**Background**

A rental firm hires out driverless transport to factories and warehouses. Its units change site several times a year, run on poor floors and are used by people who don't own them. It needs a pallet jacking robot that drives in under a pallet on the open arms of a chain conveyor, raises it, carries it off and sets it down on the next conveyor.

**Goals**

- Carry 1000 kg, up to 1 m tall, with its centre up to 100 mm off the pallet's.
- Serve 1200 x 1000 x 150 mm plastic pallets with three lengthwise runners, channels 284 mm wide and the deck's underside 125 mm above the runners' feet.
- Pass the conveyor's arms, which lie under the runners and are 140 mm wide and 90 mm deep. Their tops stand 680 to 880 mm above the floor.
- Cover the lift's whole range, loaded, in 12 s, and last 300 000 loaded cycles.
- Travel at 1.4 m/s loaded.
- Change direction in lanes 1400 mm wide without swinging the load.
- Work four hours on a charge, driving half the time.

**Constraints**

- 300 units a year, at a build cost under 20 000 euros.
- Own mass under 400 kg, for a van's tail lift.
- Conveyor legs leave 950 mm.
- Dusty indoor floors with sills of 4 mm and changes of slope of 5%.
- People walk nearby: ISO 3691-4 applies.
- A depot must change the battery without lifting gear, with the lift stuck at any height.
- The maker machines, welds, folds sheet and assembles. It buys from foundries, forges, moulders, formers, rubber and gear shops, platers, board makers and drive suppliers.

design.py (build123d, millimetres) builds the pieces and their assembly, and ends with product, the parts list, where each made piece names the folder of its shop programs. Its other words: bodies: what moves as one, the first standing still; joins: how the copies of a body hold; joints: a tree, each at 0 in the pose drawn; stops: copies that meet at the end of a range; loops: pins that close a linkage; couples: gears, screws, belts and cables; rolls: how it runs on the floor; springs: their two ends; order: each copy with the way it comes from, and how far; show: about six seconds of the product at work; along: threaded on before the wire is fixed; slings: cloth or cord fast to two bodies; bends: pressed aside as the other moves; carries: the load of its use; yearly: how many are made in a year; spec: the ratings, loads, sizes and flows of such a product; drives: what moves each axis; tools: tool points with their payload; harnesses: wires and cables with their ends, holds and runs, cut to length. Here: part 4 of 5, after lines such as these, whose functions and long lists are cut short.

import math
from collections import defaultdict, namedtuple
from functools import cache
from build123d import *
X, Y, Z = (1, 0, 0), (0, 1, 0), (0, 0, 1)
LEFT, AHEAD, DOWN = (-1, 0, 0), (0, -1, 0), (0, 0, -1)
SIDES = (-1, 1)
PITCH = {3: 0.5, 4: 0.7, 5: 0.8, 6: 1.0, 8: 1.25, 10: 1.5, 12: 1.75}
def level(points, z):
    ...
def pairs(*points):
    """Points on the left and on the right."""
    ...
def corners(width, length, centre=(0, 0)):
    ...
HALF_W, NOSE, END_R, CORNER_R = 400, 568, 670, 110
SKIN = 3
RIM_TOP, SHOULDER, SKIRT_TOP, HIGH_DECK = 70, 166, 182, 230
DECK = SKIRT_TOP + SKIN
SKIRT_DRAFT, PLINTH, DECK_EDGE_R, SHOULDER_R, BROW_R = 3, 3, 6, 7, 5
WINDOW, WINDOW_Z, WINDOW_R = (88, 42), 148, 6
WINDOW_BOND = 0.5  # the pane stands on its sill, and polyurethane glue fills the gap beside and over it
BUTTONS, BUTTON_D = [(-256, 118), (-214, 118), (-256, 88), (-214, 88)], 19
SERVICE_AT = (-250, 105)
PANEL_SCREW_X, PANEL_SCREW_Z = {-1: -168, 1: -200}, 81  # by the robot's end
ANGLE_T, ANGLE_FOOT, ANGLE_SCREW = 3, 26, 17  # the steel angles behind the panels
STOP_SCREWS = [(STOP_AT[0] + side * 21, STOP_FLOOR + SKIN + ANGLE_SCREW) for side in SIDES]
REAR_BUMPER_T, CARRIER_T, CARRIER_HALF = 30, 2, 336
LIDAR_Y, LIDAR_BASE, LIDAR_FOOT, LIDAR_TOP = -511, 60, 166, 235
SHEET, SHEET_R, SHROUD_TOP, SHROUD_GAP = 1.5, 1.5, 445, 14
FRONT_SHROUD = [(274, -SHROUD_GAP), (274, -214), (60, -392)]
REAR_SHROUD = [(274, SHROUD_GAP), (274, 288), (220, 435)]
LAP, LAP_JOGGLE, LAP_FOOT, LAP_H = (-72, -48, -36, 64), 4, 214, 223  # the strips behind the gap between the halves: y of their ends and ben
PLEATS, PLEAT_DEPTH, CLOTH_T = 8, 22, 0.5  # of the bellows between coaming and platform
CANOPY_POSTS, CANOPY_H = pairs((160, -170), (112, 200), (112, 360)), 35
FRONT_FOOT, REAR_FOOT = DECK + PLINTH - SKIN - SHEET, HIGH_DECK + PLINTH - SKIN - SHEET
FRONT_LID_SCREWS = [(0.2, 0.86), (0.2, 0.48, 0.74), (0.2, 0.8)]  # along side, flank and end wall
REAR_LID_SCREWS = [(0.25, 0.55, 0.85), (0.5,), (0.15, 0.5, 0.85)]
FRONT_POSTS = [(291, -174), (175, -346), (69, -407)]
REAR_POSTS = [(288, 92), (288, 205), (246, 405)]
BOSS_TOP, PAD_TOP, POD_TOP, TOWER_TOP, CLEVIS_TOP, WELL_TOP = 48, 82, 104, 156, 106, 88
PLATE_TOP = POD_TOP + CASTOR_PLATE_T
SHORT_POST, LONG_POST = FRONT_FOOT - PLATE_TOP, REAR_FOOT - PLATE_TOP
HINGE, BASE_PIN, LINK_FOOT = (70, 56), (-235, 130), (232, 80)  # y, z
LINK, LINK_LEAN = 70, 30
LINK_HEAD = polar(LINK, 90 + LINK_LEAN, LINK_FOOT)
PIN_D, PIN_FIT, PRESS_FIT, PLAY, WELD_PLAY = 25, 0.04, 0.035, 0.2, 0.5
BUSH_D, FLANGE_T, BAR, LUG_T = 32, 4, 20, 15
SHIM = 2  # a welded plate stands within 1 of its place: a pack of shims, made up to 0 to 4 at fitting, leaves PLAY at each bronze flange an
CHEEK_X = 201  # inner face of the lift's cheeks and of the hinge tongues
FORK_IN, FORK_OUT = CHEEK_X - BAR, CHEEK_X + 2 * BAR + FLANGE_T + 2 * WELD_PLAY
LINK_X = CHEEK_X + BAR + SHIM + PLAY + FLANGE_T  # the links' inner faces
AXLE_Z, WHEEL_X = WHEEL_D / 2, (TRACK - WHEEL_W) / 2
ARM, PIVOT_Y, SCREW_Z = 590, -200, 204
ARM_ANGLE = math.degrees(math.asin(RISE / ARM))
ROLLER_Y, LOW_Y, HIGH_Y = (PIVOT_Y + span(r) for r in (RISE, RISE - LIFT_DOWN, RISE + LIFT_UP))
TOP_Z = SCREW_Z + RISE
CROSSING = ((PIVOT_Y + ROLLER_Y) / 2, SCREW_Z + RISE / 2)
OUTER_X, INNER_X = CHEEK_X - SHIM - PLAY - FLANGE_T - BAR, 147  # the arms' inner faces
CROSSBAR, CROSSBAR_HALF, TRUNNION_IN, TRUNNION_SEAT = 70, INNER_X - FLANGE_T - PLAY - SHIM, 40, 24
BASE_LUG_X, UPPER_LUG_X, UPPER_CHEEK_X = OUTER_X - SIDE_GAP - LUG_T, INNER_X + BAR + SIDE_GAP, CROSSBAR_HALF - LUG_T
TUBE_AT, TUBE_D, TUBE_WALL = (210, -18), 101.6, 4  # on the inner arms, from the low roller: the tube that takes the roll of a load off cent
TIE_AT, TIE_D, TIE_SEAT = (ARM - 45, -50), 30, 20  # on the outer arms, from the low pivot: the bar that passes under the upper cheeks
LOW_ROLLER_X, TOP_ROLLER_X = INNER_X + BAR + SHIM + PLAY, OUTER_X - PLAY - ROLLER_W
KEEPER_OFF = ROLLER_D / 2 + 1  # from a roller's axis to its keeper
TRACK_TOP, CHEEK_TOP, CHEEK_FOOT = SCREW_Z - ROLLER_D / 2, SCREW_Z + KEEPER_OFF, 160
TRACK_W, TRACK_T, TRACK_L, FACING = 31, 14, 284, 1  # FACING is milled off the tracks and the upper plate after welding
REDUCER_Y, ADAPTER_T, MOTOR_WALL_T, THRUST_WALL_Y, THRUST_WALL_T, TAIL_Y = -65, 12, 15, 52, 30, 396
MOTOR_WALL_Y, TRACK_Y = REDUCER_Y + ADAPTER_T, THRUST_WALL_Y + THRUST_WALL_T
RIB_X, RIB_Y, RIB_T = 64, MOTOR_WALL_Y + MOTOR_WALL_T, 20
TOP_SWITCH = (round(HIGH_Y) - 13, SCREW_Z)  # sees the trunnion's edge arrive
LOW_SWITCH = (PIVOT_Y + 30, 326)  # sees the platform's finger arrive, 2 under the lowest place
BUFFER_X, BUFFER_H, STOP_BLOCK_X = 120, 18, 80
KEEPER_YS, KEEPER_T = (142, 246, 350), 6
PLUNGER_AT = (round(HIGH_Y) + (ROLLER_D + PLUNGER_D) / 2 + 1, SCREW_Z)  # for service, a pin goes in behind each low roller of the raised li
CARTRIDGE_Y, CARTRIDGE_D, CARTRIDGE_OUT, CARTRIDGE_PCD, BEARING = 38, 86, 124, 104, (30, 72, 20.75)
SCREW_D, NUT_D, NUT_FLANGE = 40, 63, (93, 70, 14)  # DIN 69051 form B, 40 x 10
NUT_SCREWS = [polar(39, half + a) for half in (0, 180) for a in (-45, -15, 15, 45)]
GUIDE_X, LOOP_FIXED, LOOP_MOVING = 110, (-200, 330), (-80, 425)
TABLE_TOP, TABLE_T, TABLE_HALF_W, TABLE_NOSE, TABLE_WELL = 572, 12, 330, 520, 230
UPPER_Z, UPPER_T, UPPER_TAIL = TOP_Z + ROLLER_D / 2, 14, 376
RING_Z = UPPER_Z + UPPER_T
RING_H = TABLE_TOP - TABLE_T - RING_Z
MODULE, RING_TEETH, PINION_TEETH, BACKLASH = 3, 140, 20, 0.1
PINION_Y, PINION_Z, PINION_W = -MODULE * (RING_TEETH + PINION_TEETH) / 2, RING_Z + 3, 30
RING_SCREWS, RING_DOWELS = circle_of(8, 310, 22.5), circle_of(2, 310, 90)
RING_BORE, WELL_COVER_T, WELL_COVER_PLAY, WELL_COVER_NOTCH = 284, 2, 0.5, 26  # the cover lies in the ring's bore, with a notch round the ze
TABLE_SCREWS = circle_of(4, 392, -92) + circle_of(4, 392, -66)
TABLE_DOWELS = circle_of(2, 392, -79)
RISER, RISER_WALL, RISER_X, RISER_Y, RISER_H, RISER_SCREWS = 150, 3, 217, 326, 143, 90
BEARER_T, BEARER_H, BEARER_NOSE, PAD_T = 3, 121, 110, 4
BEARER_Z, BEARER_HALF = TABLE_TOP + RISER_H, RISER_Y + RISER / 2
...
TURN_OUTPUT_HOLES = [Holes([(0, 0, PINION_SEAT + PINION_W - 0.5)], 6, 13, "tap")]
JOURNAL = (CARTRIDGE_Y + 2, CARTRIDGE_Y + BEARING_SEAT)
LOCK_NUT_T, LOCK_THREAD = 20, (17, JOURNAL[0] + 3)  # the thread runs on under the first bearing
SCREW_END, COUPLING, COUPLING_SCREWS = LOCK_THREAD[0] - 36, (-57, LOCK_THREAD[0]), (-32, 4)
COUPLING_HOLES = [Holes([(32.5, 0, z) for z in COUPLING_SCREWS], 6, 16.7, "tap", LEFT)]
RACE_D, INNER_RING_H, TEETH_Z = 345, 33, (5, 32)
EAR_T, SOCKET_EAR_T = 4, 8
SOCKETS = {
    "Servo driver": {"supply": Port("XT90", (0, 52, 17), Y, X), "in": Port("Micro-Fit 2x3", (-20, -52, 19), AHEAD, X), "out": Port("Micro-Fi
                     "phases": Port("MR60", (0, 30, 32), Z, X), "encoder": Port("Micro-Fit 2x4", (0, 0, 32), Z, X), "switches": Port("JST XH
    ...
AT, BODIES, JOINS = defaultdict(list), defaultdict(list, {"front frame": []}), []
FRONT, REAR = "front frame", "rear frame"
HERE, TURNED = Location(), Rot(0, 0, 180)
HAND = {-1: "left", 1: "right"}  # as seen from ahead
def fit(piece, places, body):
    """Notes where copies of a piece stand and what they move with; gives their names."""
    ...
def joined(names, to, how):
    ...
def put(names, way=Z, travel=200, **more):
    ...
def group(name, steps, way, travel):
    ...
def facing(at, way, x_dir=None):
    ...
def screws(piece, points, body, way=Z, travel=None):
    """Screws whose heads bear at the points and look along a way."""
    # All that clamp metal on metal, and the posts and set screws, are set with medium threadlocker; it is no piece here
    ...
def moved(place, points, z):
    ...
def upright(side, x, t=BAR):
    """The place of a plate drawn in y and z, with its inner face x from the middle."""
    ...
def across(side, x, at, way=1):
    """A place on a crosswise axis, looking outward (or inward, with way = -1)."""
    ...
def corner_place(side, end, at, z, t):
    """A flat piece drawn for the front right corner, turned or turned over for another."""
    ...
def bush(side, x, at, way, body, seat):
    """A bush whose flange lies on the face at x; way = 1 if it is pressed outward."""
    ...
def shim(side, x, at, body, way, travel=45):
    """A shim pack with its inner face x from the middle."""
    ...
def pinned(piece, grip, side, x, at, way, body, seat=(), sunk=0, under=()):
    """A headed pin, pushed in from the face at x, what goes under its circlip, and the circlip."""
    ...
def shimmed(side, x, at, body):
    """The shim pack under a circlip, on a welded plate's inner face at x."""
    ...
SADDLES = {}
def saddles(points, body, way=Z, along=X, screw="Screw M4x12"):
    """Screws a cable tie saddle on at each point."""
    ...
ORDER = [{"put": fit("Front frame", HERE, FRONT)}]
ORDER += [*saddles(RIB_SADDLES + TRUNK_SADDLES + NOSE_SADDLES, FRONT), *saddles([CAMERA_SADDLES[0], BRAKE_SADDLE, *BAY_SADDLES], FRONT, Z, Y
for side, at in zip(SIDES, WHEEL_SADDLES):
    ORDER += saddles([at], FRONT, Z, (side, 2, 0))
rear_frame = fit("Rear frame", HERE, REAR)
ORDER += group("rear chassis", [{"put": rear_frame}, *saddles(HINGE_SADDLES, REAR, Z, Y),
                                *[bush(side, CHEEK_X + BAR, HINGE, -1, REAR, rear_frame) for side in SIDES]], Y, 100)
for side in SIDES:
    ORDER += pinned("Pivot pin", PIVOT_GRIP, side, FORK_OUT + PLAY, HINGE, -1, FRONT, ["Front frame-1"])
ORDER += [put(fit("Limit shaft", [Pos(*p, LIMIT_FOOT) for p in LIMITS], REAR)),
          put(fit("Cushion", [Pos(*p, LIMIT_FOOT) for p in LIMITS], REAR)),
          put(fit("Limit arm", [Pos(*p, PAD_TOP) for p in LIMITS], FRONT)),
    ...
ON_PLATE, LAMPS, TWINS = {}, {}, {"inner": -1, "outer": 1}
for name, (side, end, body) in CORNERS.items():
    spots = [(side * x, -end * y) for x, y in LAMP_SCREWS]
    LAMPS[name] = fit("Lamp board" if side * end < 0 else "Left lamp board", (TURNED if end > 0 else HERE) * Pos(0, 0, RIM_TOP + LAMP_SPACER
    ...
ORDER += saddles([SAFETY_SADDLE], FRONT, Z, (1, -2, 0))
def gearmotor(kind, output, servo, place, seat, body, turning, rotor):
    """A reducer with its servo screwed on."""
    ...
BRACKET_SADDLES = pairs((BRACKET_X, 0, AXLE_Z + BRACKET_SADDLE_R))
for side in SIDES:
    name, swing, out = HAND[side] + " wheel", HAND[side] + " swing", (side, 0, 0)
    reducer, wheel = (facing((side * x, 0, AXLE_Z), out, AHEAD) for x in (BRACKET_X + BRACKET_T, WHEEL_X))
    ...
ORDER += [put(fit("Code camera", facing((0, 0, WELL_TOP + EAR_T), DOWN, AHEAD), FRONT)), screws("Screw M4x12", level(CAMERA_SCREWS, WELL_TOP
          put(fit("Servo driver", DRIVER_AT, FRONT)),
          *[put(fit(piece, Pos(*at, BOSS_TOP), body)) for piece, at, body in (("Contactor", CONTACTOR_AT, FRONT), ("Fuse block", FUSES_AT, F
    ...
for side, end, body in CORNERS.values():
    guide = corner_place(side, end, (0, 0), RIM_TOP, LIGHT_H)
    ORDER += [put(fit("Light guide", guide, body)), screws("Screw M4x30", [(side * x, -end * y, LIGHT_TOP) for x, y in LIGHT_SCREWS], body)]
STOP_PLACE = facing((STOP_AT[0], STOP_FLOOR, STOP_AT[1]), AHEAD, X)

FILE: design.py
def end_panel(end, body, face, fittings):
    """A panel with its controls, on two steel angles that are screwed to the frame. It stays there when the cover is lifted off."""
    place = TURNED if end > 0 else HERE
    inward, stop, fixing = Plane(place).y_dir, place * STOP_PLACE, Plane(place * on_panel(PANEL_SCREW_X[end], PANEL_SCREW_Z).location)
    steps = [{"put": fit(face, place, body)}, put(fit("Stop switch", stop, body) + fit("Stop button", stop, body), -inward, 60),
             put(fit("Stop bracket", place, body), inward, 35), put(fit("Stop nut", stop * Pos(0, 0, -SKIN - ANGLE_T - 4), body), inward, 35),
             put(fit("Panel bracket", place * panel_foot(end), body), -fixing.z_dir, 30), put(fit("Panel washer", fixing.location, body), fixing.z_dir, 10),
             screws("Button screw M5x10", [tuple(fixing.offset(1.5).origin)], body, fixing.z_dir)]
    for fitting, spot in fittings:
        seat = place * on_panel(*spot).location
        steps += [put(fit(fitting, seat, body), Plane(seat).z_dir, 35), put(fit("Button nut", seat * Pos(0, 0, -SKIN - 3.1), body), -Plane(seat).z_dir, 30)]
    feet = moved(place, STOP_SCREWS, RIM_TOP + ANGLE_T) + moved(place * panel_foot(end), [(0, ANGLE_SCREW)], ANGLE_T)
    return [*group(face.lower(), steps, Z, 150), screws("Screw M5x12", feet, body)]


ORDER += [put(joined(fit("Bumper", HERE, FRONT), ["Front frame-1"], "glue"), AHEAD, 480), *end_panel(-1, FRONT, "Fascia", zip(["Power button", *["Push button"] * 3], BUTTONS))]

# Swing links, and the battery's guides
for side in SIDES:
    name = HAND[side] + " link"
    link = fit("Swing link", upright(side, LINK_X) * Pos(*LINK_FOOT) * Rot(0, 0, 90 + LINK_LEAN), name)
    ORDER += group(name, [{"put": link}, *[bush(side, LINK_X, at, 1, name, link) for at in (LINK_FOOT, LINK_HEAD)]], Z, 100)
    ORDER += pinned("Pivot pin", PIVOT_GRIP, side, CHEEK_X - PLAY, LINK_FOOT, 1, REAR, rear_frame)
ORDER += [put(fit("Wide washer", [Pos(*p, GUIDE_TOP) for p in BATTERY_GUIDES], REAR)), screws("Screw M6x12", level(BATTERY_GUIDES, GUIDE_TOP + 2), REAR)]

# The posts that carry the front shroud and cover
ORDER += [put(fit("Long post", [Pos(*p) for p in FLOOR_POSTS], FRONT), Z, 12),
          put(fit("Short post", [Pos(*p, PLATE_TOP) for p in pairs(FRONT_POSTS[1])], FRONT), Z, 12)]
CHASSIS_DONE = ORDER[-1]["put"][-1]

# The lift base, MAG welded in a jig
BASE, CARRIAGE, INNER, OUTER, PLATFORM, TABLE = "lift base", "crossbar", "inner arms", "outer arms", "platform", "table"
thrust_wall = fit("Thrust wall", facing((0, TRACK_Y, SCREW_Z), AHEAD, X), BASE)
cheeks = joined(fit("Base cheek", [upright(side, CHEEK_X) for side in SIDES], BASE), thrust_wall, "weld")
motor_wall = fit("Motor wall", facing((0, RIB_Y, SCREW_Z), AHEAD, X), BASE)
ribs = joined(fit("Thrust rib", [corner_place(side, -1, (0, RIB_Y), SCREW_Z - RIB_T / 2, RIB_T) for side in SIDES], BASE), thrust_wall, "weld")
joined(cheeks + ribs, motor_wall, "weld")
joined(ribs, cheeks, "weld")
LIFT = [{"put": thrust_wall}, put(ribs, AHEAD), put(cheeks), put(motor_wall),
        put(joined(fit("Stop block", [facing((side * STOP_BLOCK_X, TRACK_Y, SCREW_Z), Y, X) for side in SIDES], BASE), thrust_wall, "weld"), Y),
        put(joined(fit("Base lug", [upright(side, BASE_LUG_X, LUG_T) for side in SIDES], BASE), motor_wall, "weld"), AHEAD),
        put(joined(fit("Roller track", [facing((side * CHEEK_X, TAIL_Y - TRACK_L / 2, TRACK_TOP - TRACK_T), Z, (side, 0, 0)) for side in SIDES], BASE), cheeks, "weld")),
        put(joined(fit("Dowel", [facing((x, MOTOR_WALL_Y - 10, SCREW_Z + z), Y) for x, z in ADAPTER_DOWELS], BASE), motor_wall, "press"), AHEAD, 20),
        *[bush(side, CHEEK_X + BAR, BASE_PIN, -1, BASE, [cheek]) for side, cheek in zip(SIDES, cheeks)],
        put(fit("Buffer", [facing((side * BUFFER_X, TRACK_Y, SCREW_Z), Y) for side in SIDES], BASE), Y, 15)]


def on_screw(y, x_dir=LEFT):
    return facing((0, y, SCREW_Z), Y, x_dir)


cartridge = [{"put": fit("Bearing cartridge", on_screw(CARTRIDGE_Y), BASE)},
             *[put(fit("Bearing cup", on_screw(y), BASE) + fit("Bearing cone", on_screw(y), "ball screw"), AHEAD, 45) for y in (JOURNAL[0] + BEARING[2], JOURNAL[0])],
             put(fit("Bearing cover", on_screw(CARTRIDGE_Y), BASE), AHEAD, 10)]
LIFT += [{"group": "thrust bearing", "steps": cartridge}, {"put": ["@thrust bearing"], "path": [[0, -40, 0], [0, 0, 150]]},
         screws("Screw M8x40", moved(on_screw(CARTRIDGE_Y), CARTRIDGE_SCREWS, -COVER_T), BASE, AHEAD)]

# The scissors
LOW_ROLLER, TOP_ROLLER, LOW_PIVOT, TOP_PIVOT = (ROLLER_Y, SCREW_Z), (ROLLER_Y, TOP_Z), (PIVOT_Y, SCREW_Z), (PIVOT_Y, TOP_Z)
INNER_ARM, OUTER_ARM = Pos(*LOW_ROLLER) * Rot(0, 0, 180 - ARM_ANGLE), Pos(*LOW_PIVOT) * Rot(0, 0, ARM_ANGLE)
TUBE, TIE = (moved(arm, [at], 0)[0][:2] for arm, at in ((INNER_ARM, TUBE_AT), (OUTER_ARM, TIE_AT)))
tube = fit("Torsion tube", across(1, -INNER_X, TUBE), INNER)
inner_arms = joined(fit("Inner arm", [upright(side, INNER_X) * INNER_ARM for side in SIDES], INNER), tube, "weld")
crossbar, tie_bar = fit("Crossbar", on_screw(ROLLER_Y - CROSSBAR / 2), CARRIAGE), fit("Tie bar", across(1, 0, TIE), OUTER)
SCISSORS = [{"put": tube}, *[put([arm], (side, 0, 0), 60) for side, arm in zip(SIDES, inner_arms)],
            *[bush(side, INNER_X, at, 1, INNER, [arm]) for side, arm in zip(SIDES, inner_arms) for at in (LOW_ROLLER, TOP_PIVOT)],
            put(joined(fit("Centre axle", across(1, 0, CROSSING), INNER), inner_arms[1:], "press"), X, 2 * AXLE_END), put(crossbar, Y, 100)]


def roller(side, x, at, body, name, way):
    place = across(side, x, at)
    return put(fit("Roller race", place, body) + fit("Track roller", place, f"{name} {HAND[side]} roller"), (side * way, 0, 0), 50)


for side in SIDES:
    out = (side, 0, 0)
    trunnion = joined(fit("Trunnion", across(side, CROSSBAR_HALF, LOW_ROLLER), CARRIAGE), crossbar, "press")
    SCISSORS += [shim(side, CROSSBAR_HALF, LOW_ROLLER, CARRIAGE, Z), put(trunnion, out, 75), shim(side, LOW_ROLLER_X - SHIM, LOW_ROLLER, CARRIAGE, out),
                 roller(side, LOW_ROLLER_X, LOW_ROLLER, CARRIAGE, "low", 1),
                 put(joined(fit("Circlip", across(side, CROSSBAR_HALF + TRUNNION_CLIP + 0.05, LOW_ROLLER), CARRIAGE), trunnion, "snap"), out, 5)]
    arm = joined(fit("Outer arm", upright(side, OUTER_X) * OUTER_ARM, OUTER), tie_bar, "press")
    top_roller = pinned("Roller pin", ROLLER_GRIP, side, OUTER_X + BAR, TOP_ROLLER, -1, OUTER, arm, under=[roller(side, TOP_ROLLER_X, TOP_ROLLER, OUTER, "top", -1)])
    SCISSORS += group(HAND[side] + " outer arm", [{"put": arm}, bush(side, OUTER_X + BAR, LOW_PIVOT, -1, OUTER, arm), bush(side, OUTER_X, CROSSING, 1, OUTER, arm), *top_roller], out, 60)
    SCISSORS += [put(tie_bar, X, 25)] * (side < 0)
    for x, at, body in ((AXLE_END, CROSSING, INNER), (OUTER_X + BAR, TIE, OUTER)):
        SCISSORS += [put(fit("End cap", across(side, x, at), body), out, 10), screws("Screw M8x16", [(side * (x + CAP_T), *at)], body, out)]
LIFT += group("scissors", SCISSORS, Z, 120)
for side in SIDES:
    LIFT += [shim(side, CHEEK_X - SHIM, LOW_PIVOT, BASE, Z),
             *pinned("Pivot pin", PIVOT_GRIP, side, CHEEK_X + BAR, LOW_PIVOT, -1, BASE, [cheeks[side > 0]], under=shimmed(side, BASE_LUG_X, LOW_PIVOT, BASE))]
    plunger = across(side, CHEEK_X, PLUNGER_AT)
    LIFT.append(put(fit("Plunger body", plunger, BASE) + fit("Plunger pin", plunger, HAND[side] + " lock"), (side, 0, 0), 25))
    LIFT += [put(fit("Roller keeper", corner_place(side, -1, (CHEEK_X + BAR / 2, 0), CHEEK_TOP, KEEPER_T), BASE), (side, 0, 0), 50),
             screws("Screw M8x16", [(side * (CHEEK_X + BAR / 2), y, CHEEK_TOP + KEEPER_T) for y in KEEPER_YS], BASE)]

# The screw drive
nut = on_screw(ROLLER_Y + CROSSBAR / 2)
ball_screw = fit("Ball screw", on_screw(0, Z), "ball screw")
HOOD_AT = facing((0, RIB_Y, SCREW_Z), Y, X)
SENSING, CHEEK_SADDLES = 2, [(-CHEEK_X - BAR, *at) for at in CHEEK_SADDLE_AT]
lift_drive = gearmotor("Lift", "Lift output", LIFT_SERVO, on_screw(REDUCER_Y), LIFT_INPUT, BASE, "ball screw", "lift rotor")
lift_drive += [put(fit("Motor adapter", on_screw(REDUCER_Y), BASE), Y, 50), screws("Screw M10x30", moved(on_screw(REDUCER_Y), LIFT_SCREWS, ADAPTER_T), BASE, Y)]
AT["Lift output"][0] = on_screw(REDUCER_Y, Z)  # its key stands up, as the screw's does
LIFT += [put(ball_screw + fit("Ball nut", nut, CARRIAGE), Y, 460), screws("Screw M8x25", moved(nut, NUT_SCREWS, NUT_FLANGE[2]), CARRIAGE, Y),
         put(fit("Lock nut", on_screw(JOURNAL[0] - LOCK_NUT_T), "ball screw"), AHEAD, 110),
         put(fit("Key", on_screw(0, Z), "ball screw"), Z, 10), put(fit("Coupling", on_screw(0, Z), "ball screw"), AHEAD, 100),
         *group("lift drive", lift_drive, AHEAD, 70), screws("Screw M8x25", moved(on_screw(REDUCER_Y), ADAPTER_SCREWS, 0), BASE, AHEAD),
         put(fit("Set screw", [Pos(0, y, SCREW_Z + KEY_TOP + 12) for y in COUPLING_SCREWS], "ball screw"), Z, 20),
         put(fit("Coupling guard", HOOD_AT, BASE), Z, 90), screws("Screw M5x12", moved(HOOD_AT, HOOD_SCREWS, SHEET), BASE, Y),
         put(fit("Proximity switch", [across(-1, CROSSBAR_HALF + TRUNNION[-1][1] + SENSING, TOP_SWITCH), across(-1, CROSSBAR_HALF + SENSING, LOW_SWITCH)], BASE), LEFT, 35),
         put(fit("Switch nut", across(-1, CHEEK_X + BAR, TOP_SWITCH), BASE), LEFT, 50), put(fit("Switch nut", facing((-BASE_LUG_X, *LOW_SWITCH), X, Y), BASE), X, 20),
         *saddles(CHEEK_SADDLES, BASE, LEFT, Y),
         put(fit("Cable post", HERE, BASE), AHEAD), screws("Screw M6x12", [(x, MOTOR_WALL_Y - STRIP_T, SCREW_Z + z) for x, z in CABLE_POST_SCREWS], BASE, AHEAD)]

# The platform with the slewing ring and its drive
upper_plate = fit("Upper plate", Pos(0, 0, UPPER_Z), PLATFORM)
upper_lugs = joined(fit("Upper lug", [upright(side, UPPER_LUG_X) * Pos(0, TOP_Z) for side in SIDES], PLATFORM), upper_plate, "weld")
ZERO_FACE, TOP_KEEPER_Z = TABLE_TOP - TABLE_T - 8, TOP_Z - KEEPER_OFF - KEEPER_T
MESH = Rot(0, 0, 180 / PINION_TEETH)
turn_drive = gearmotor("Turn", "Turn output", TURN_SERVO, Pos(0, PINION_Y, UPPER_Z), TURN_INPUT, PLATFORM, "pinion", "turn rotor")
AT["Turn output"][0] *= MESH
# The table's dowels are pressed in on the bench, with an anvil under the toothed ring
slewing_ring = [{"put": fit("Slewing gear", Pos(0, 0, RING_Z), TABLE) + fit("Slewing race", Pos(0, 0, RING_Z), PLATFORM)},
                put(joined(fit("Dowel", [Pos(*p, RING_Z + RING_H - 11) for p in TABLE_DOWELS], TABLE), ["Slewing gear-1"], "press"))]
LIFT += group("platform", [
    {"put": upper_plate},
    put(joined(fit("Upper cheek", [upright(side, UPPER_CHEEK_X, LUG_T) * Pos(0, TOP_Z) for side in SIDES], PLATFORM), upper_plate, "weld"), DOWN, 50),
    put(upper_lugs, DOWN, 50),
    put(fit("Roller keeper", [corner_place(side, -1, (-UPPER_CHEEK_X - LUG_T / 2, 0), TOP_KEEPER_Z, KEEPER_T) for side in SIDES], PLATFORM), DOWN, 50),
    screws("Screw M8x16", pairs(*[(UPPER_CHEEK_X + LUG_T / 2, y, TOP_KEEPER_Z) for y in KEEPER_YS]), PLATFORM, DOWN),
    *group("turntable drive", turn_drive, DOWN, 60), screws("Button screw M6x25", level(TURN_SCREWS, RING_Z), PLATFORM),
    put(fit("Proximity switch", facing((*ZERO_AT, ZERO_FACE), DOWN), PLATFORM), Z, 30), put(fit("Switch nut", Pos(*ZERO_AT, RING_Z), PLATFORM), Z, 45),
    put(joined(fit("Dowel", [Pos(*p, RING_Z - 10) for p in RING_DOWELS], PLATFORM), upper_plate, "press")),
    *group("slewing ring", slewing_ring, Z, 200),
    screws("Screw M8x45", level(RING_SCREWS, RING_Z + INNER_RING_H), PLATFORM),
    put(fit("Pinion", Pos(0, PINION_Y, PINION_Z) * MESH, "pinion")), put(fit("Wide washer", Pos(0, PINION_Y, PINION_Z + PINION_W), "pinion")),
    screws("Screw M6x12", [(0, PINION_Y, PINION_Z + PINION_W + 2)], "pinion"),
    put(fit("Well cover", Pos(0, 0, RING_Z), PLATFORM)),
    put(fit("Code camera", Pos(0, 0, RING_Z + WELL_COVER_T), PLATFORM)), screws("Screw M4x12", level(CAMERA_SCREWS, RING_Z + WELL_COVER_T + EAR_T), PLATFORM),
    put(fit("Cable hanger", HERE, PLATFORM), DOWN, 50), screws("Screw M6x12", level(HANGER_SCREWS, UPPER_Z - STRIP_T), PLATFORM, DOWN)], AHEAD, 120)
for side in SIDES:
    LIFT += [shim(side, CROSSBAR_HALF, TOP_PIVOT, PLATFORM, AHEAD),
             *pinned("Pivot pin", PIVOT_GRIP, side, UPPER_LUG_X + BAR, TOP_PIVOT, -1, PLATFORM, [upper_lugs[side > 0]], under=shimmed(side, UPPER_CHEEK_X, TOP_PIVOT, PLATFORM))]
ORDER += group("lift", LIFT, Z, 300)
for side in SIDES:
    ORDER += [shim(side, BASE_SLOT[1] - SHIM, BASE_PIN, FRONT, Z), *pinned("Pivot pin", PIVOT_GRIP, side, FORK_OUT + PLAY, BASE_PIN, -1, FRONT, ["Front frame-1"]),
              {"put": fit("Shim pack", across(side, CHEEK_X + BAR, LINK_HEAD), BASE), "path": [[0, 60, 0], [side * 30, 0, 0], [0, 0, 500]]},
              *pinned("Link pin", LINK_GRIP, side, LINK_X + BAR - FLANGE_T + PLAY, LINK_HEAD, -1, BASE, sunk=FLANGE_T, under=shimmed(side, CHEEK_X, LINK_HEAD, BASE))]
LIFT_DONE = ORDER[-1]["put"][-1]

# The battery slides in level from behind, at any height of the lift; its retainer is the handle
pack = [{"put": fit("Battery", Pos(0, BATTERY_Y, BOSS_TOP), REAR)}, put(fit("Battery retainer", HERE, REAR), Y, 40),
        screws("Screw M6x12", [(x, BATTERY_END + STRIP_T, z) for x, z in BATTERY_SCREWS], REAR, Y),
        put(fit("Charging socket", facing((0, BATTERY_END + STRIP_T, WINDOW_Z), Y, LEFT), REAR), Y, 30),
        screws("Screw M4x12", [(x, BATTERY_END + STRIP_T + SOCKET_EAR_T, z) for x, z in SOCKET_SCREWS], REAR, Y)]
ORDER += [*group("battery", pack, Y, 450), screws("Screw M6x12", level(RETAINER_SCREWS, BOSS_TOP + STRIP_T), REAR),
          put(fit("Rear bumper", TURNED, REAR), Y, 480), *[screws("Button screw M5x12", [tuple(seat.origin)], REAR, seat.z_dir) for seat in bumper_seats(1, CARRIER_T + 0.1)],
          *end_panel(1, REAR, "Rear panel", [("Service socket", SERVICE_AT)])]
TAIL_DONE = ORDER[-1]["put"][-1]

# Shroud and covers; each lap strip is spot welded on at five places before the shroud is coated
front_shroud = fit("Front shroud", HERE, FRONT)
laps = [put(joined(fit(strip, Pos(side * (FRONT_SHROUD[0][0] - SHEET), 0, LAP_FOOT), FRONT), front_shroud, "weld"), (-side, 0, 0), 40)
        for strip, side in (("Left lap strip", -1), ("Lap strip", 1))]
ORDER += [put(fit("Long post", [Pos(*p, PLATE_TOP) for p in pairs(*REAR_POSTS[1:])], REAR), Z, 12), *group("front shroud", [{"put": front_shroud}, *laps], Z, 400)]
rear_shroud = fit("Rear shroud", HERE, REAR)
ORDER += group("rear shroud", [{"put": rear_shroud},
                               put(joined(fit("Clinch nut", [facing((*p, REAR_FOOT), DOWN) for p in pairs(REAR_POSTS[0])], REAR), rear_shroud, "press"), DOWN, 10)], Z, 400)


def cover(place, body, top):
    """A skirt with its deck and arches bonded on; it carries no wire."""
    skirt = fit("Skirt", place, body)
    return [{"put": skirt}, put(joined(fit(top, HERE, body), skirt, "glue")),
            *[put(joined(fit(arch, place * Pos(0, 0, AXLE_Z), body), skirt, "glue"), Plane(place).x_dir * side, 40) for arch, side in (("Left arch", -1), ("Right arch", 1))]]


front_cover = cover(HERE, FRONT, "Front deck")
front_cover += [put(joined(fit("Sensor window", facing((0, lean(WINDOW_Z) + SKIN + 0.8 - NOSE, WINDOW_Z - WINDOW_BOND), AHEAD, X), FRONT), ["Skirt-1"], "glue"), AHEAD, 20),
                put(joined(fit("Lidar bezel", Pos(0, LIDAR_Y, DECK), FRONT), ["Front deck-1"], "glue"))]
ORDER += [*group("front cover", front_cover, Z, 520), *group("rear cover", cover(TURNED, REAR, "Rear deck"), Z, 520),
          put(fit("Deck boss", [Pos(*p, DECK + PLINTH) for p in pairs(FRONT_POSTS[1])], FRONT)),
          screws("Button screw M5x12", level(pairs(*FRONT_POSTS[::2]), DECK + PLINTH), FRONT), screws("Button screw M5x20", level(pairs(FRONT_POSTS[1]), DECK + PLINTH + DECK_BOSS_H), FRONT),
          screws("Button screw M5x8", level(pairs(REAR_POSTS[0]), HIGH_DECK + PLINTH), REAR), screws("Button screw M5x12", level(pairs(*REAR_POSTS[1:]), HIGH_DECK + PLINTH), REAR),
          put(fit("Front coaming", Pos(0, 0, SHROUD_TOP - SHEET), FRONT)), screws("Sheet screw 3.5x6.5", level(lid_screws(FRONT_SHROUD, FRONT_LID_SCREWS), SHROUD_TOP), FRONT),
          put(fit("Rear coaming", Pos(0, 0, SHROUD_TOP - SHEET), REAR)), screws("Sheet screw 3.5x6.5", level(lid_screws(REAR_SHROUD, REAR_LID_SCREWS), SHROUD_TOP), REAR)]


def clamp_strips(end, z, body):
    return fit("Front clamp strip" if end < 0 else "Rear clamp strip", [corner_place(side, -1, (0, 0), z, SHEET) for side in SIDES], body)


# The top strips are stuck under the bellows' flange, which holds them until the canopy's screws draw them up
CANOPY_Z = RING_Z + CANOPY_H
panels = fit("Front bellows", Pos(0, 0, SHROUD_TOP), PLATFORM) + fit("Rear bellows", Pos(0, 0, SHROUD_TOP), PLATFORM)
JOINS.append([*panels, "sew"])
ORDER.append(put(panels))
for end, body in zip(SIDES, (FRONT, REAR)):
    ORDER += [put(clamp_strips(end, SHROUD_TOP + CLOTH_T, body)), screws("Sheet screw 3.5x6.5", level(pairs(*clamp_screws(end)), SHROUD_TOP + CLOTH_T + SHEET), body)]
ORDER += [put(joined(clamp_strips(end, CANOPY_Z - CLOTH_T - SHEET, PLATFORM), [half], "glue")) for end, half in zip(SIDES, panels)]
ORDER += [put(fit("Canopy spacer", [Pos(*p, RING_Z) for p in CANOPY_POSTS], PLATFORM)), put(fit("Canopy", Pos(0, 0, CANOPY_Z), PLATFORM)),
          screws("Button screw M5x8", level(CANOPY_POSTS, CANOPY_Z + SHEET), PLATFORM), screws("Sheet screw 3.5x6.5", level(CANOPY_SCREWS, CANOPY_Z + SHEET), PLATFORM)]

# The table, its two welded bearers and the load
TOP = [{"put": fit("Table", Pos(0, 0, TABLE_TOP - TABLE_T), TABLE)}]
PALLET_AT = Pos(0, PALLET_Y, BEARER_Z + BEARER_H + PAD_T)
for side in SIDES:
    spots = [at for at in RISERS if at[0] * side > 0]
    bearer = fit("Bearer", Pos(side * RISER_X, 0, BEARER_Z), TABLE)
    risers = joined(fit("Riser", [Pos(*at, TABLE_TOP) for at in spots], TABLE), bearer, "weld")
    noses = [facing((side * (RISER_X + WELD_PLAY / 2), end * (BEARER_HALF + BEARER_NOSE / 2), BEARER_Z + BEARER_NOSE / 2), (0, -end, 1), X) for end in SIDES]  # tacked to the outer flank
    TOP += group(HAND[side] + " bearer", [{"put": bearer}, put(joined(fit("Bearer nose", noses, TABLE), bearer, "weld"), DOWN), put(risers, DOWN),
                                          put(joined(fit("Riser foot", [Pos(*at, TABLE_TOP) for at in spots], TABLE), risers, "weld"), DOWN),
                                          put(joined(fit("Grip pad", Pos(side * RISER_X, 0, BEARER_Z + BEARER_H), TABLE), bearer, "glue"))], Z, 50)
    TOP.append(screws("Sunk screw M8x20", level([p for at in spots for p in corners(RISER_SCREWS, RISER_SCREWS, at)], TABLE_TOP - TABLE_T), TABLE, DOWN))
TOP.append(screws("Screw M6x12", [(*ZERO_AT, TABLE_TOP - TABLE_T)], TABLE, DOWN))  # the zero mark
pallet = fit("Pallet", PALLET_AT, TABLE)
joined(pallet * 2, ["Grip pad-1", "Grip pad-2"], "rests")
ORDER += [*group("table", TOP, Z, 100),
          screws("Sunk screw M8x25", level(TABLE_SCREWS, TABLE_TOP), TABLE),
          put(pallet + fit("Pallet plug", [PALLET_AT * Pos(*p, PALLET_DECK) for p in PALLET_PLUGS], TABLE))]


# ---------------------------------------------------------------- Wiring

def vector(v):
    return [round(c, 3) for c in v]


def port(copy, name, **more):
    """A harness's end on a bought unit."""
    piece, n = copy.rsplit("-", 1)
    by, at, out, row = SOCKETS[piece][name]
    mouth = Plane(AT[piece][int(n) - 1] * Plane(at, x_dir=row, z_dir=out).location)
    return {"on": copy, "by": by, "at": vector(mouth.origin), "out": vector(mouth.z_dir), "row": vector(mouth.x_dir), **more}


def header(ref, board="Control board-1"):
    return {"board": board, "ref": ref}


def tie(copy, at, along):
    return {"tie": copy, "at": vector(at), "along": vector(along)}


def on_saddle(at, bundle):
    name, seat = SADDLES[at]
    return tie(name, seat.offset(SADDLE_H + bundle / 2).origin, seat.x_dir)


def breakout(at, along):
    return {"at": list(at), "along": list(along)}


def run(cover, *via):
    return {"via": list(via), "cover": cover}

COLOURS = {"+24V": "red", "+24V_DRV": "red", "+24V_PC": "red", "VIN": "red", "GND": "black", "CANH": "yellow", "CANL": "green", "RED": "violet", "VOICE": "grey",
           "U": "brown", "V": "black", "W": "grey", "B+": "red", "B-": "black", "+48V": "red", "+48V_DRV": "red", **dict.fromkeys(KEYS, "white")}


def wires(nets, a, b, size, amps, first=(1, 1)):
    """One wire for each net, between pins in a row at each end."""
    return [[net, f"{a}.{first[0] + k}", f"{b}.{first[1] + k}", f"{size} {COLOURS.get(net, 'orange')}", amps] for k, net in enumerate(nets)]


def cable(kind, d, a, b, nets=(), first=1):
    cores = [[net, str(first + k), str(1 + k), colour, 0.4] for k, (net, colour) in enumerate(zip(nets, ("brown", "blue", "black", "white", "grey", "pink", "violet")))]
    return {"kind": kind, "d": d, "from": a, "to": b, **({"cores": cores} if cores else {"amps": 0.4})}


def harness(name, after, ends, holds, runs, leads=(), cables=()):
    return {"name": name, "after": after, "ends": ends, "holds": holds, "runs": runs, "wires": list(leads), "cables": list(cables)}


def servo_harness(name, after, driver, motor, size, amps, holds, runs, ends=(), cables=()):
    """A motor's three phases, and the screened cable of its encoder and brake."""
    own = {"phases": port(driver, "phases"), "feedback": port(driver, "encoder"), "motor": port(motor, "phases"), "encoder": port(motor, "encoder")}
    feedback = cable("6x0.25 screened twisted-pair robot cable", 5.8, "feedback", "encoder", ["+5V", "0V", "DATA+", "DATA-", "BRAKE+", "BRAKE-"])
    return harness(name, after, own | dict(ends), holds, runs, wires("UVW", "phases", "motor", size, amps), [feedback, *cables])


def switch_cable(to, net, first=1):
    return cable("3x0.14 robot cable", 3.2, "inputs", to, ["+24V_DRV", "GND", net], first)


def lamp_wires(side, a, b, first=1):
    plus, green, red = LAMP_NETS[side]
    return wires([plus, green + ">GREEN", red], a, b, SIGNAL, 0.06, (first, 1))


def key_wires():
    starts = [1 + sum(map(len, list(KEYS.values())[:k])) for k in range(len(KEYS))]
    return [wire for (key, nets), pin in zip(KEYS.items(), starts) for wire in wires(nets, "board", key, SIGNAL, 0.02, (pin, 1))]


def stop_loops(nets):
    """Both channels pass from the board through the stop button and the bumper, and back."""
    return [wire for k, pin in enumerate((1, 3)) for net, a, b, pins in (
        (nets[pin - 1], "board", "stop", (pin, pin)), ("EDGE_" + "AB"[k], "stop", "bumper", (pin + 1, pin)), (nets[pin], "bumper", "board", (pin + 1, pin + 1)))
        for wire in wires([net], a, b, SIGNAL, 0.1, pins)]


# Rails: B+, 51.2 V 100 A from the battery, is +48V behind the 80 A breaker and +48V_DRV behind the contactor.
#   +48V_DRV feeds the lift (34 A at its rating, 42 A peak) and each wheel (23 A, 45 A peak) through 40 A, and the turntable (9 A) through 20 A;
#   +48V feeds the converter through 5 A. The lift runs only at a standstill, so the pack gives 58 A without end, and 100 A for the second of a start.
#   VIN, 24 V 6 A from the converter, is fused on the control board into +24V_DRV (3 A: drivers' logic, brakes, proximity switches),
#   +24V_PC (2 A: computer, and by PoE and USB the lidar and cameras) and +24V (1.5 A: safety controller, contactor coil, lamps, speaker, 3.3 V logic).
# The POWER button latches, and switches the battery's output by its wake line (Keys, Rear). The breaker, in the rear deck, isolates and locks out.
# Servo driver-1: lift motor, its encoder and brake, and both end switches (harnesses Lift motor and Lift switches).
# Servo driver-2 and -3: the wheel motors with their encoders and brakes (Left wheel, Right wheel).
# Servo driver-4: turntable motor, encoder, brake and zero switch (Platform). Nothing on the table is wired.
# Computer: top camera (Platform), floor camera (Floor camera), lidar and obstacle camera (Nose sensors); CAN to the board (Computer).
# Safety controller: it reads speed and direction from both wheels' safety encoders, whose tracks the drivers pass on (Wheel safety), and by them chooses
#   the lidar's field (Lidar stop): 1.6 m ahead at full speed, 0.6 m to 0.8 m/s, 0.2 m to 0.3 m/s, and none beyond the bumper when it stands or backs.
#   A field's trip is a protective stop: RUN falls, the drives brake at 1 m/s2, which the controller watches, and at standstill STO_A and STO_B take
#   the torque off and let the brakes fall in (Bus). The contactor stays shut. Two seconds after the chosen field is clear, RUN returns by itself.
#   Two pulsed channels pass through both stop buttons and both bumpers (Safety, Front, Rear). These, a ramp that is missed, and more than 0.1 m/s in reverse
#   stop it likewise, but also open the contactor (Distribution) and latch until RESET, with the mirror contact closed.
# While BRAKE is held, the torque stays off and the two wheel brakes alone are lifted (Wheel safety); with a flat pack, the service socket takes 24 V.
# The CAN bus is terminated in Servo driver-4 and in the battery.
MAIN, FEED, SIGNAL = "AWG6 silicone", "AWG10 silicone", "AWG24"
LOOP_X = GUIDE_X - 7
HARNESSES = [
    harness("Main power", TAIL_DONE,
            {"battery": port("Battery-1", "power", amps=120), "line": port("Breaker-1", "in"), "load": port("Breaker-1", "out"),  # an SB50 is UL rated for 120 A on AWG6
             "contactor": port("Contactor-1", "in"), "minus": port("Fuse block-1", "minus")},
            {"t1": on_saddle(ON_PLATE["rear right"][0], 13), "t2": on_saddle(ON_PLATE["rear right"][1], 13), "y": on_saddle(HINGE_SADDLES[1], 13),
             "hinge": on_saddle(BRACKET_SADDLES[1], 13), "front": on_saddle(BAY_SADDLES[1], 13)},
            [["battery", 62, "t1"], run("braid", "t1", 125, "t2"), ["t2", 145, [305, 245, 138], "line"], ["t2", 190, [285, 250, 124], [315, 205, 128], "y"], ["load", 73, "y"],
             run("braid", "y", 165, "hinge", 134, "front"), ["front", 97, "contactor"], ["front", 155, [290, -152, 146], [340, -168, 132], "minus"]],
            [*wires(["B+"], "battery", "line", MAIN, 58), *wires(["+48V"], "load", "contactor", MAIN, 58), *wires(["B-"], "battery", "minus", MAIN, 58, (2, 1))]),
    *[harness(name, TAIL_DONE, {"a": port("Contactor-1", stud), "b": port("Fuse block-1", bus)}, {}, [["a", 88, "b"]], wires([net], "a", "b", MAIN, amps))
      for name, stud, bus, net, amps in (("Live link", "tap", "live", "+48V", 3), ("Switched link", "out", "switched", "+48V_DRV", 55))],
    harness("Charging", TAIL_DONE, {"a": port("Charging socket-1", "lead"), "b": port("Battery-1", "charge")}, {}, [["a", 110, [100, 532, 132], "b"]],
            wires(["B+", "B-"], "a", "b", "AWG12 silicone", 25)),
    harness("Distribution", CHASSIS_DONE,
            {"fuses": port("Fuse block-1", "out", mm2=6), "converter": port("Converter-1", "in", keyed="black housing"), "board": header("J6"), "coil": port("Contactor-1", "coil"),
             **{f"d{n}": port(f"Servo driver-{n}", "supply", keyed="all four are alike") for n in range(1, 5)}},
            {"left": on_saddle(RIB_SADDLES[0], 7), "t1": on_saddle(TRUNK_SADDLES[0], 11.5), "t2": on_saddle(TRUNK_SADDLES[1], 15), "t3": on_saddle(TRUNK_SADDLES[2], 17.5),
             "right": on_saddle(RIB_SADDLES[1], 18.5)},
            [run("braid", "fuses", 95, "right", 135, "t3", 82, "t2", 82, "t1", 155, "left"), ["right", 130, [150, -192, 84], "d4"], ["t3", 70, "d3"], ["t2", 70, "d2"], ["t1", 70, "d1"],
             ["left", 160, [-300, -150, 112], "converter"], run("braid", "left", 235, [-252, -168, 98], [-254, -198, 160], [-268, -246, 174], "board"), ["right", 85, [252, -172, 82], "coil"]],
            [*[wire for n, (size, amps) in enumerate(((FEED, 34), (FEED, 23), (FEED, 23), ("AWG14 silicone", 9)), 1)
               for wire in wires(["+48V_DRV", "B-"], "fuses", f"d{n}", size, amps, (2 * n - 1, 1))],
             *wires(["+48V", "B-"], "fuses", "converter", "AWG16", 3, (9, 1)), *wires(PORTS["J6"][3], "board", "coil", SIGNAL, 0.2)]),
    harness("24 V supply", CHASSIS_DONE, {"a": port("Converter-1", "out", keyed="white housing"), "b": header("J1")}, {}, [["a", 130, [-345, -245, 165], "b"]], wires(PORTS["J1"][3], "a", "b", "AWG18", 5)),
    harness("Left lamp", CHASSIS_DONE, {"a": header("J7"), "b": header("J1", *LAMPS["front left"])}, {}, [["a", 140, [-322, -440, 152], "b"]], lamp_wires(-1, "a", "b")),
    harness("Safety", CHASSIS_DONE, {"a": header("J9"), "b": port("Safety controller-1", "board")},
            {"t": on_saddle(SAFETY_SADDLE, 7)}, [run("braid", "a", 110, [-252, -312, 162], "t", 160, [-175, -410, 142], "b")], wires(SAFETY_NETS, "a", "b", SIGNAL, 0.4)),
    harness("Lidar stop", CHASSIS_DONE, {"a": port("Lidar-1", "stop"), "b": port("Safety controller-1", "lidar")}, {}, [["a", 120, [-45, -485, 135], "b"]], (),
            [cable("7x0.14 cable", 4.7, "a", "b", FIELD_NETS)]),
    harness("Wheel safety", CHASSIS_DONE,
            {"a": port("Safety controller-1", "brakes"), **{f"d{n}": port(f"Servo driver-{n}", "switches", keyed="both are alike") for n in (2, 3)},
             **{hand: port("Safety controller-1", hand, keyed="labelled sleeve") for hand in HAND.values()},
             **{f"s{n}": port(f"Servo driver-{n}", "speed", keyed="labelled sleeve") for n in (2, 3)}},
            {"t": on_saddle(BRAKE_SADDLE, 5.5)},
            [["a", 110, "t", 80, "d2"], ["left", 100, "t", 60, "s2"], ["right", 85, "t", 125, [0, -362, 114], "s3"], ["t", 135, [0, -345, 116], "d3"]],
            [wire for n, side in enumerate(SIDES, 2) for wire in wires(["FREE"], "a", f"d{n}", SIGNAL, 0.02, (n - 1, 7)) + wires(SPEED_NETS[side], HAND[side], f"s{n}", SIGNAL, 0.02)]),
    harness("Bus", CHASSIS_DONE, {"a": header("J4"), "b": port("Servo driver-1", "in", keyed="in and out are alike")}, {"t": on_saddle(ON_PLATE["front left"][0], 4.5)},
            [run("twisted", "a", 115, [-245, -364, 156], "t", 100, [-140, -385, 100], "b")], wires(BUS_NETS[:2], "a", "b", "AWG22", 2) + wires(BUS_NETS[2:], "a", "b", SIGNAL, 0.1, (3, 3))),
    *[harness(f"Bus link {n}", CHASSIS_DONE, {end: port(f"Servo driver-{n + k}", name, keyed="in and out are alike") for k, (end, name) in enumerate((("a", "out"), ("b", "in")))}, {},
              [run("twisted", "a", 55, "b")], wires(BUS_NETS[:2], "a", "b", "AWG22", 1.5) + wires(BUS_NETS[2:], "a", "b", SIGNAL, 0.1, (3, 3))) for n in range(1, 4)],
    harness("Computer", CHASSIS_DONE, {"a": header("J5"), "b": port("Computer-1", "supply")},
            {"t1": on_saddle(ON_PLATE["front left"][1], 4), "t2": on_saddle(WEB_SADDLES[1], 4), "t3": on_saddle(ON_PLATE["front right"][1], 4)},
            [run("twisted", "a", 95, [-258, -408, 156], "t1", 230, "t2", 230, "t3", 80, [265, -427, 138], "b")], wires(LINK_NETS, "a", "b", "AWG22", 1.2)),
    harness("Floor camera", CHASSIS_DONE, {"a": port("Code camera-1", "data"), "b": port("Computer-1", "floor")},
            {"t1": on_saddle(CAMERA_SADDLES[0], 5.5), "t2": on_saddle(CAMERA_SADDLES[1], 5.5), "t3": on_saddle(ON_PLATE["front right"][0], 5.5)},
            [["a", 145, "t1", 250, [-2, -335, 98], "t2", 150, "t3", 64, "b"]], (), [cable("Cat6", 5.5, "a", "b")]),
    harness("Nose sensors", CHASSIS_DONE,
            {"lidar": port("Lidar-1", "data"), "eye": port("Obstacle camera-1", "data"), "lan": port("Computer-1", "lidar"), "usb": port("Computer-1", "eye")},
            {"t": on_saddle(WEB_SADDLES[0], 9), "y": breakout((220, -460, 141), X)},
            [["lidar", 63, "t"], ["eye", 85, "t"], run("spiral", "t", 195, "y"), ["y", 110, [285, -456, 141], "lan"], ["y", 135, [305, -460, 141], "usb"]], (),
            [cable("Cat6", 5.5, "lidar", "lan"), cable("USB cable", 4, "eye", "usb")]),
    harness("Keys", CHASSIS_DONE,
            {"board": header("J8"), **{key: port(f"Push button-{n}" if n else "Power button-1", "contacts", keyed="numbered sleeve") for n, key in enumerate(KEYS)}},
            {"y": breakout((-225, -462, 135), (0.4, -0.6, -0.7))}, [run("braid", "board", 140, [-290, -440, 162], "y"), *[["y", 75, key] for key in KEYS]], key_wires()),
    harness("Front", CHASSIS_DONE,
            {"board": header("J3"), "stop": port("Stop switch-1", "contacts"), "bumper": port("Bumper-1", "lead"), "lamp": header("J1", *LAMPS["front right"])},
            {f"t{n}": on_saddle(at, 5.5) for n, at in enumerate(NOSE_SADDLES, 1)},
            [run("braid", "board", 275, [-272, -430, 150], [-255, -452, 100], [-200, -470, 58], "t1", 112, "t2", 124, "t3"), ["t3", 70, "bumper"], ["t3", 155, [215, -458, 95], "stop"],
             ["t3", 220, [195, -452, 90], [255, -452, 122], "lamp"]],
            [*stop_loops(PORTS["J3"][3]), *lamp_wires(1, "board", "lamp", 5)]),
    harness("Rear", LIFT_DONE,
            {"board": header("J2"), "speaker": port("Speaker-1", "in"), "left": header("J1", *LAMPS["rear left"]), "right": header("J1", *LAMPS["rear right"]),
             **{end: port(copy, name, after=TAIL_DONE) for end, copy, name in (("stop", "Stop switch-2", "contacts"), ("bumper", "Rear bumper-1", "lead"),
                                                                               ("battery", "Battery-1", "bus"), ("service", "Service socket-1", "bus"))}},
            {"front": on_saddle(BAY_SADDLES[0], 8.5), "hinge": on_saddle(BRACKET_SADDLES[0], 8.5), "y": on_saddle(HINGE_SADDLES[0], 8.5),
             "t1": on_saddle(ON_PLATE["rear left"][1], 8), "t2": on_saddle(ON_PLATE["rear left"][0], 8),
             **{f"g{n}": {"by": "tape", "on": "Rear frame-1", "at": [x, y, z + 2.7], "along": list(X)} for n, (x, y, z) in enumerate(TAIL_TAPES, 1)}},  # under the battery's way
            [run("braid", "board", 180, [-295, -245, 162], [-268, -180, 146], "front", 134, "hinge", 165, "y", 190, [-312, 220, 140], "t1", 125, "t2"),
             ["t2", 150, [-205, 455, 100], [-188, 485, 48], "g1", 160, "g2", 160, "g3"], ["y", 96, "speaker"], ["t2", 80, "battery"], ["t2", 110, [-255, 455, 128], "left"],
             ["t2", 75, [-222, 452, 118], "stop"], ["t2", 135, [-190, 465, 90], "bumper"],
             ["g3", 140, [205, 485, 55], [228, 462, 90], "service"], ["g3", 185, [215, 490, 50], [260, 456, 110], "right"]],
            [*stop_loops(PORTS["J2"][3]), *lamp_wires(-1, "board", "left", 5), *lamp_wires(1, "board", "right", 8),
             *wires(PORTS["J2"][3][10:13], "board", "speaker", SIGNAL, 0.15, (11, 1)), *wires(PORTS["J2"][3][13:18], "board", "battery", SIGNAL, 0.1, (14, 1)),
             *wires(PORTS["J2"][3][13:16], "battery", "service", SIGNAL, 0.1, (6, 1)), *wires(PORTS["J2"][3][18:], "board", "service", "AWG22", 2.8, (19, 4))]),
    *[servo_harness(HAND[side].title() + " wheel", CHASSIS_DONE, f"Servo driver-{n + 1}", f"Wheel motor-{n}", "AWG12 silicone", 24, {"t": on_saddle(WHEEL_SADDLES[n - 1], 13)},
                    [run("sleeve", "phases", 150, [side * 52, -240, 125], "t", 145, "motor"), ["feedback", 200, [side * 40, -262, 135], [side * 48, -210, 115], "t", 120, "encoder"]])
      for n, side in enumerate(SIDES, 1)],
    servo_harness("Lift motor", LIFT_DONE, "Servo driver-1", "Lift motor-1", "AWG12 silicone", 28, {"y": breakout((-120, -290, 145), Z)},
                  [run("sleeve", "phases", 58, "y", 105, "motor"), ["feedback", 59, "y", 110, "encoder"]]),
    harness("Lift switches", LIFT_DONE, {"inputs": port("Servo driver-1", "switches", keyed="labelled sleeve"), "up": port("Proximity switch-1", "lead"), "down": port("Proximity switch-2", "lead")},
            {f"t{n}": on_saddle(at, d) for n, (at, d) in enumerate(zip(CHEEK_SADDLES, (3.5, 6)), 1)},
            [["up", 115, [-283, 102, 204], "t1", 153, "t2", 370, [-242, -200, 196], [-232, -272, 174], [-180, -296, 152], "inputs"], ["down", 225, [-240, -130, 310], [-238, -55, 255], "t2"]], (),
            [switch_cable("up", "TOP"), switch_cable("down", "BOTTOM", 4)]),
    servo_harness("Platform", LIFT_DONE, "Servo driver-4", "Turn motor-1", "AWG16 silicone", 10,
                  {name: tie(copy, (LOOP_X, *at), Z) for name, copy, at in (("entry", "Cable post-1", LOOP_ENTRY), ("feed", "Cable post-1", LOOP_FEED),
                                                                            ("fixed", "Cable post-1", LOOP_FIXED), ("moving", "Cable hanger-1", LOOP_MOVING))},
                  [run("sleeve", "phases", 160, "entry"), ["feedback", 165, "entry"], ["inputs", 170, "entry"], ["computer", 185, "entry"],
                   run("braid", "entry", 89, "feed", 145, [LOOP_X, -242, 372], "fixed"), run("braid", "fixed", 560, [LOOP_X, -200, 230], [LOOP_X, -140, 165], [LOOP_X, -80, 230], "moving"),
                   run("sleeve", "moving", 160, [50, -98, 482], "motor"), ["moving", 175, [45, -68, 488], "encoder"], ["moving", 110, "zero"], ["moving", 150, [95, -30, 478], "camera"]],
                  {"inputs": port("Servo driver-4", "switches"), "zero": port("Proximity switch-3", "lead"), "computer": port("Computer-1", "top"), "camera": port("Code camera-2", "data")},
                  [switch_cable("zero", "ZERO"), cable("Cat6 robot cable", 5.5, "computer", "camera")])]


# ---------------------------------------------------------------- Pieces and motion

def threads(rows):
    return [{"male": False, "d": row.d, "pitch": row.pitch or PITCH[row.d], "from": list(p), "to": [a + row.depth * b for a, b in zip(p, row.along)]}
            for row in rows if row.kind == "tap" for p in row.at]


def thread(male, d, pitch, start, end):
    return [{"male": male, "d": d, "pitch": pitch, "from": [0, 0, start], "to": [0, 0, end]}]


def made(name, material, finish, cut=(), **more):
    return name, {"folder": name.lower().replace(" ", "_"), "material": material, "finish": finish, **({"threads": cut} if cut else {}), **more}


def bought(name, sold_as, grams, finish, cut=(), **more):
    return name, {"bought": sold_as, "grams": grams, "finish": finish, **({"threads": cut} if cut else {}), **more}


S235, S355, DC01, C45, ALLOY = "mild steel S235", "structural steel S355", "steel DC01", "steel C45", "alloy steel 42CrMo4"
A356, AL6061, FREE_CUTTING = "aluminium A356", "aluminium 6061-T6", "free-cutting steel 11SMnPb30"
BLACK, GREY, ZINC, DARK, ORANGE = "#222325 paint", "#55585c paint", "zinc steel", "#54534f plastic", "#f2602a plastic"
WHEEL_MOTOR = "servo motor 48 V 1 kW 3000 rpm 3.2 Nm, 80 flange, with safety encoder and 24 V spring brake of 2.5 Nm"
LIFT_MOTOR = "servo motor 48 V 1.5 kW 2000 rpm 7.2 Nm, 130 flange, with absolute encoder and 24 V spring brake"
TURN_MOTOR = "servo motor 48 V 400 W 3000 rpm 1.27 Nm, 60 flange, with encoder and 24 V spring brake"
WHEEL_GEARS, LIFT_GEARS = "planetary reducer 20:1, sealed flange output on tapered rollers", "planetary reducer 12:1, size 120, keyed shaft 25"
TURN_GEARS, SCREW_SET = "right-angle planetary reducer 40:1, size 80, keyed shaft 20", "ball screw 40 x 10 with flanged nut DIN 69051 and wipers, 72 kN dynamic, 132 kN static, ends machined"
SLEWING_RING, CASTOR = "slewing ring bearing, four-point, sealed, 140 outer teeth of module 3", "twin-wheel swivel castor 80 x 32, polyurethane on steel, 6 kN"
TAPERED, ROLLER, E_STOP = "tapered roller bearing 31306, matched face to face", "needle track roller bearing NATR25, cylindrical", "emergency stop switch 22 mm, two NC contacts, 24 V 2 A"
PLUNGER = "spring indexing plunger M24x2 with latching rest position, hardened pin 16, stroke 20"
PLASTIC_PALLET = "three-runner plastic pallet 1200 x 1000 x 150"
SCREW_SIZES = [(3, 6), (3, 8), (4, 8), (4, 12), (4, 16), (4, 30), (5, 12), (6, 12), (6, 20), (8, 16), (8, 25), (8, 40), (8, 45), (8, 70), (10, 30)]
# Both frames are heat treated to T6 before they are milled
# The tread is polyurethane of 92 Shore A, the wheel buffers of 80 Shore A, and the cushions are cellular polyurethane.
PIECES = dict([
    made("Front frame", A356, "aluminium", threads(FRONT_FRAME.holes)), made("Rear frame", A356, "aluminium", threads(REAR_FRAME.holes)),
    made("Stop cap", C45, "blackened steel"), made("Limit arm", S355, ZINC), made("Cushion", "foam", "#d8c890 rubber"),
    made("Limit shaft", ALLOY, "blackened steel", threads(LIMIT_SHAFT_HOLES) + thread(True, 12, 1.75, -3, -21)), made("End cap", S235, ZINC),
    made("Castor plate", S355, ZINC, threads(CASTOR_PLATE_HOLES)), made("Rear castor plate", S355, ZINC, threads(REAR_CASTOR_PLATE_HOLES)),
    made("Drive bracket", S355, "blackened steel", threads(BRACKET_HOLES[1])),
    made("Wheel hub", C45, "blackened steel", threads(WHEEL_HUB_HOLES)), made("Tyre", "TPU", "#5a5a56 rubber"), made("Wheel cap", "aluminium 5052-H32", "#333432 paint"),
    made("Swing link", S355, GREY), made("Pivot pin", ALLOY, "blackened steel"), made("Link pin", ALLOY, "blackened steel"),
    made("Base cheek", S355, GREY, threads(CHEEK_HOLES)), made("Thrust wall", S355, GREY, threads(THRUST_WALL_HOLES)), made("Motor wall", S355, GREY, threads(MOTOR_WALL_HOLES)),
    made("Thrust rib", S355, GREY), made("Base lug", S355, GREY, threads(BASE_LUG_HOLES)), made("Roller track", S355, GREY), made("Stop block", S355, GREY), made("Motor adapter", AL6061, "aluminium"),
    made("Roller keeper", S355, ZINC), made("Bearing cartridge", C45, "blackened steel"), made("Bearing cover", C45, "blackened steel"),
    made("Crossbar", S355, "blackened steel", threads(CROSSBAR_HOLES)), made("Trunnion", ALLOY, "blackened steel", threads(TRUNNION_HOLES)),
    made("Inner arm", S355, BLACK), made("Outer arm", S355, BLACK), made("Centre axle", ALLOY, "blackened steel", threads(CENTRE_AXLE_HOLES)), made("Tie bar", ALLOY, "blackened steel", threads(TIE_BAR_HOLES)),
    made("Upper plate", S355, BLACK, threads(UPPER_PLATE_HOLES)), made("Upper cheek", S355, BLACK, threads(UPPER_CHEEK_HOLES)), made("Upper lug", S355, BLACK), made("Pinion", ALLOY, "steel"),
    made("Canopy", "aluminium 5052-H32", BLACK), made("Coupling guard", DC01, BLACK), made("Cable post", S355, ZINC), made("Cable hanger", S355, ZINC),
    made("Sensor bracket", S355, ZINC, threads(SENSOR_BRACKET_HOLES)), made("Battery retainer", S355, ZINC, threads(RETAINER_HOLES)),
    made("Table", AL6061, "#4a4945 paint", threads(TABLE_HOLES)), made("Riser", S235, BLACK), made("Riser foot", S235, BLACK, threads(RISER_FOOT_HOLES)),
    made("Bearer", S235, BLACK), made("Bearer nose", S235, BLACK), made("Grip pad", "rubber NBR", "black rubber"),
    made("Long post", FREE_CUTTING, ZINC, threads(post(LONG_POST)[1]) + thread(True, 6, 1, -2, -10)),
    made("Short post", FREE_CUTTING, ZINC, threads(post(SHORT_POST)[1]) + thread(True, 6, 1, -2, -10)), made("Deck boss", AL6061, "#4a4945 paint"),
    made("Front shroud", DC01, BLACK), made("Rear shroud", DC01, BLACK), made("Front coaming", DC01, BLACK), made("Rear coaming", DC01, BLACK),
    made("Skirt", "PC-ABS", ORANGE), made("Front deck", "ABS", DARK), made("Rear deck", "ABS", DARK), made("Fascia", "ABS", "#262626 plastic"), made("Rear panel", "ABS", "#262626 plastic"),
    made("Left arch", "ABS", "#3c3c3c plastic"), made("Right arch", "ABS", "#3c3c3c plastic"), made("Lidar bezel", "PA12", "black plastic"),
    made("Sensor window", "acrylic", "#33383a plastic"), made("Light guide", "acrylic", "#4dff7a plastic"),
    made("Control board", "FR4", "green"), made("Lamp board", "FR4", "green"), made("Left lamp board", "FR4", "green"),
    made("Stop bracket", S355, ZINC), made("Panel bracket", S355, ZINC, threads(PANEL_BRACKET_HOLES)), made("Lap strip", DC01, BLACK),
    made("Left lap strip", DC01, BLACK), made("Front clamp strip", DC01, ZINC), made("Rear clamp strip", DC01, ZINC), made("Wheel housing", "ABS", "#3c3c3c plastic"),
    made("Torsion tube", S355, BLACK), made("Roller pin", ALLOY, "blackened steel"),
    made("Left drive bracket", S355, "blackened steel", threads(BRACKET_HOLES[-1])), made("Swing pin", ALLOY, "blackened steel"), made("Spring guide", C45, "blackened steel"),
    made("Wheel spring", "spring steel", "blackened steel"), made("Wheel buffer", "rubber PU", "#c87a28 rubber"), made("Well cover", "aluminium 5052-H32", BLACK),

    bought("Wheel motor", WHEEL_MOTOR, 2900, BLACK), bought("Wheel rotor", WHEEL_MOTOR, 900, "steel"),
    bought("Wheel reducer", WHEEL_GEARS, 4000, "steel", threads([motor_seat(WHEEL_SERVO, WHEEL_INPUT)])),
    bought("Wheel flange", WHEEL_GEARS, 1900, "steel", threads(WHEEL_FLANGE_HOLES)), bought("Wheel sun", WHEEL_GEARS, 200, "steel"),
    bought("Lift motor", LIFT_MOTOR, 6500, BLACK), bought("Lift rotor", LIFT_MOTOR, 2300, "steel"),
    bought("Lift reducer", LIFT_GEARS, 4300, "steel", threads([*LIFT_REDUCER_HOLES, motor_seat(LIFT_SERVO, LIFT_INPUT)])),
    bought("Lift output", LIFT_GEARS, 1400, "steel"), bought("Lift sun", LIFT_GEARS, 250, "steel"),
    bought("Turn motor", TURN_MOTOR, 1300, BLACK), bought("Turn rotor", TURN_MOTOR, 400, "steel"),
    bought("Turn reducer", TURN_GEARS, 2500, "aluminium", threads([*TURN_REDUCER_HOLES, motor_seat(TURN_SERVO, TURN_INPUT)])),
    bought("Turn output", TURN_GEARS, 700, "steel", threads(TURN_OUTPUT_HOLES)), bought("Turn sun", TURN_GEARS, 100, "steel"),
    bought("Ball screw", SCREW_SET, 3400, "steel", thread(True, BEARING[0], 1.5, *LOCK_THREAD)), bought("Ball nut", SCREW_SET, 1400, "steel"),
    bought("Key", "parallel key DIN 6885 A 8 x 7 x 32", 13, "steel"),
    bought("Coupling", "jaw coupling size 28 with steel hubs, 65 x 74, keyed bores 25, 160 Nm", 1200, "blackened steel", threads(COUPLING_HOLES)),
    bought("Lock nut", "precision lock nut KMT 6, M30x1.5, 160 kN axial", 190, "blackened steel", thread(False, BEARING[0], 1.5, 0, LOCK_NUT_T)),
    bought("Bearing cone", TAPERED, 230, "steel"), bought("Bearing cup", TAPERED, 160, "steel"),
    bought("Track roller", ROLLER, 220, "steel"), bought("Roller race", ROLLER, 60, "steel"),
    bought("Bush", "flanged bronze bush with graphite plugs 25 x 32 x 20, flange 38 x 4", 65, "bronze"), bought("Circlip", "circlip DIN 471 25 x 1.2", 2, "blackened steel", flexible=True),
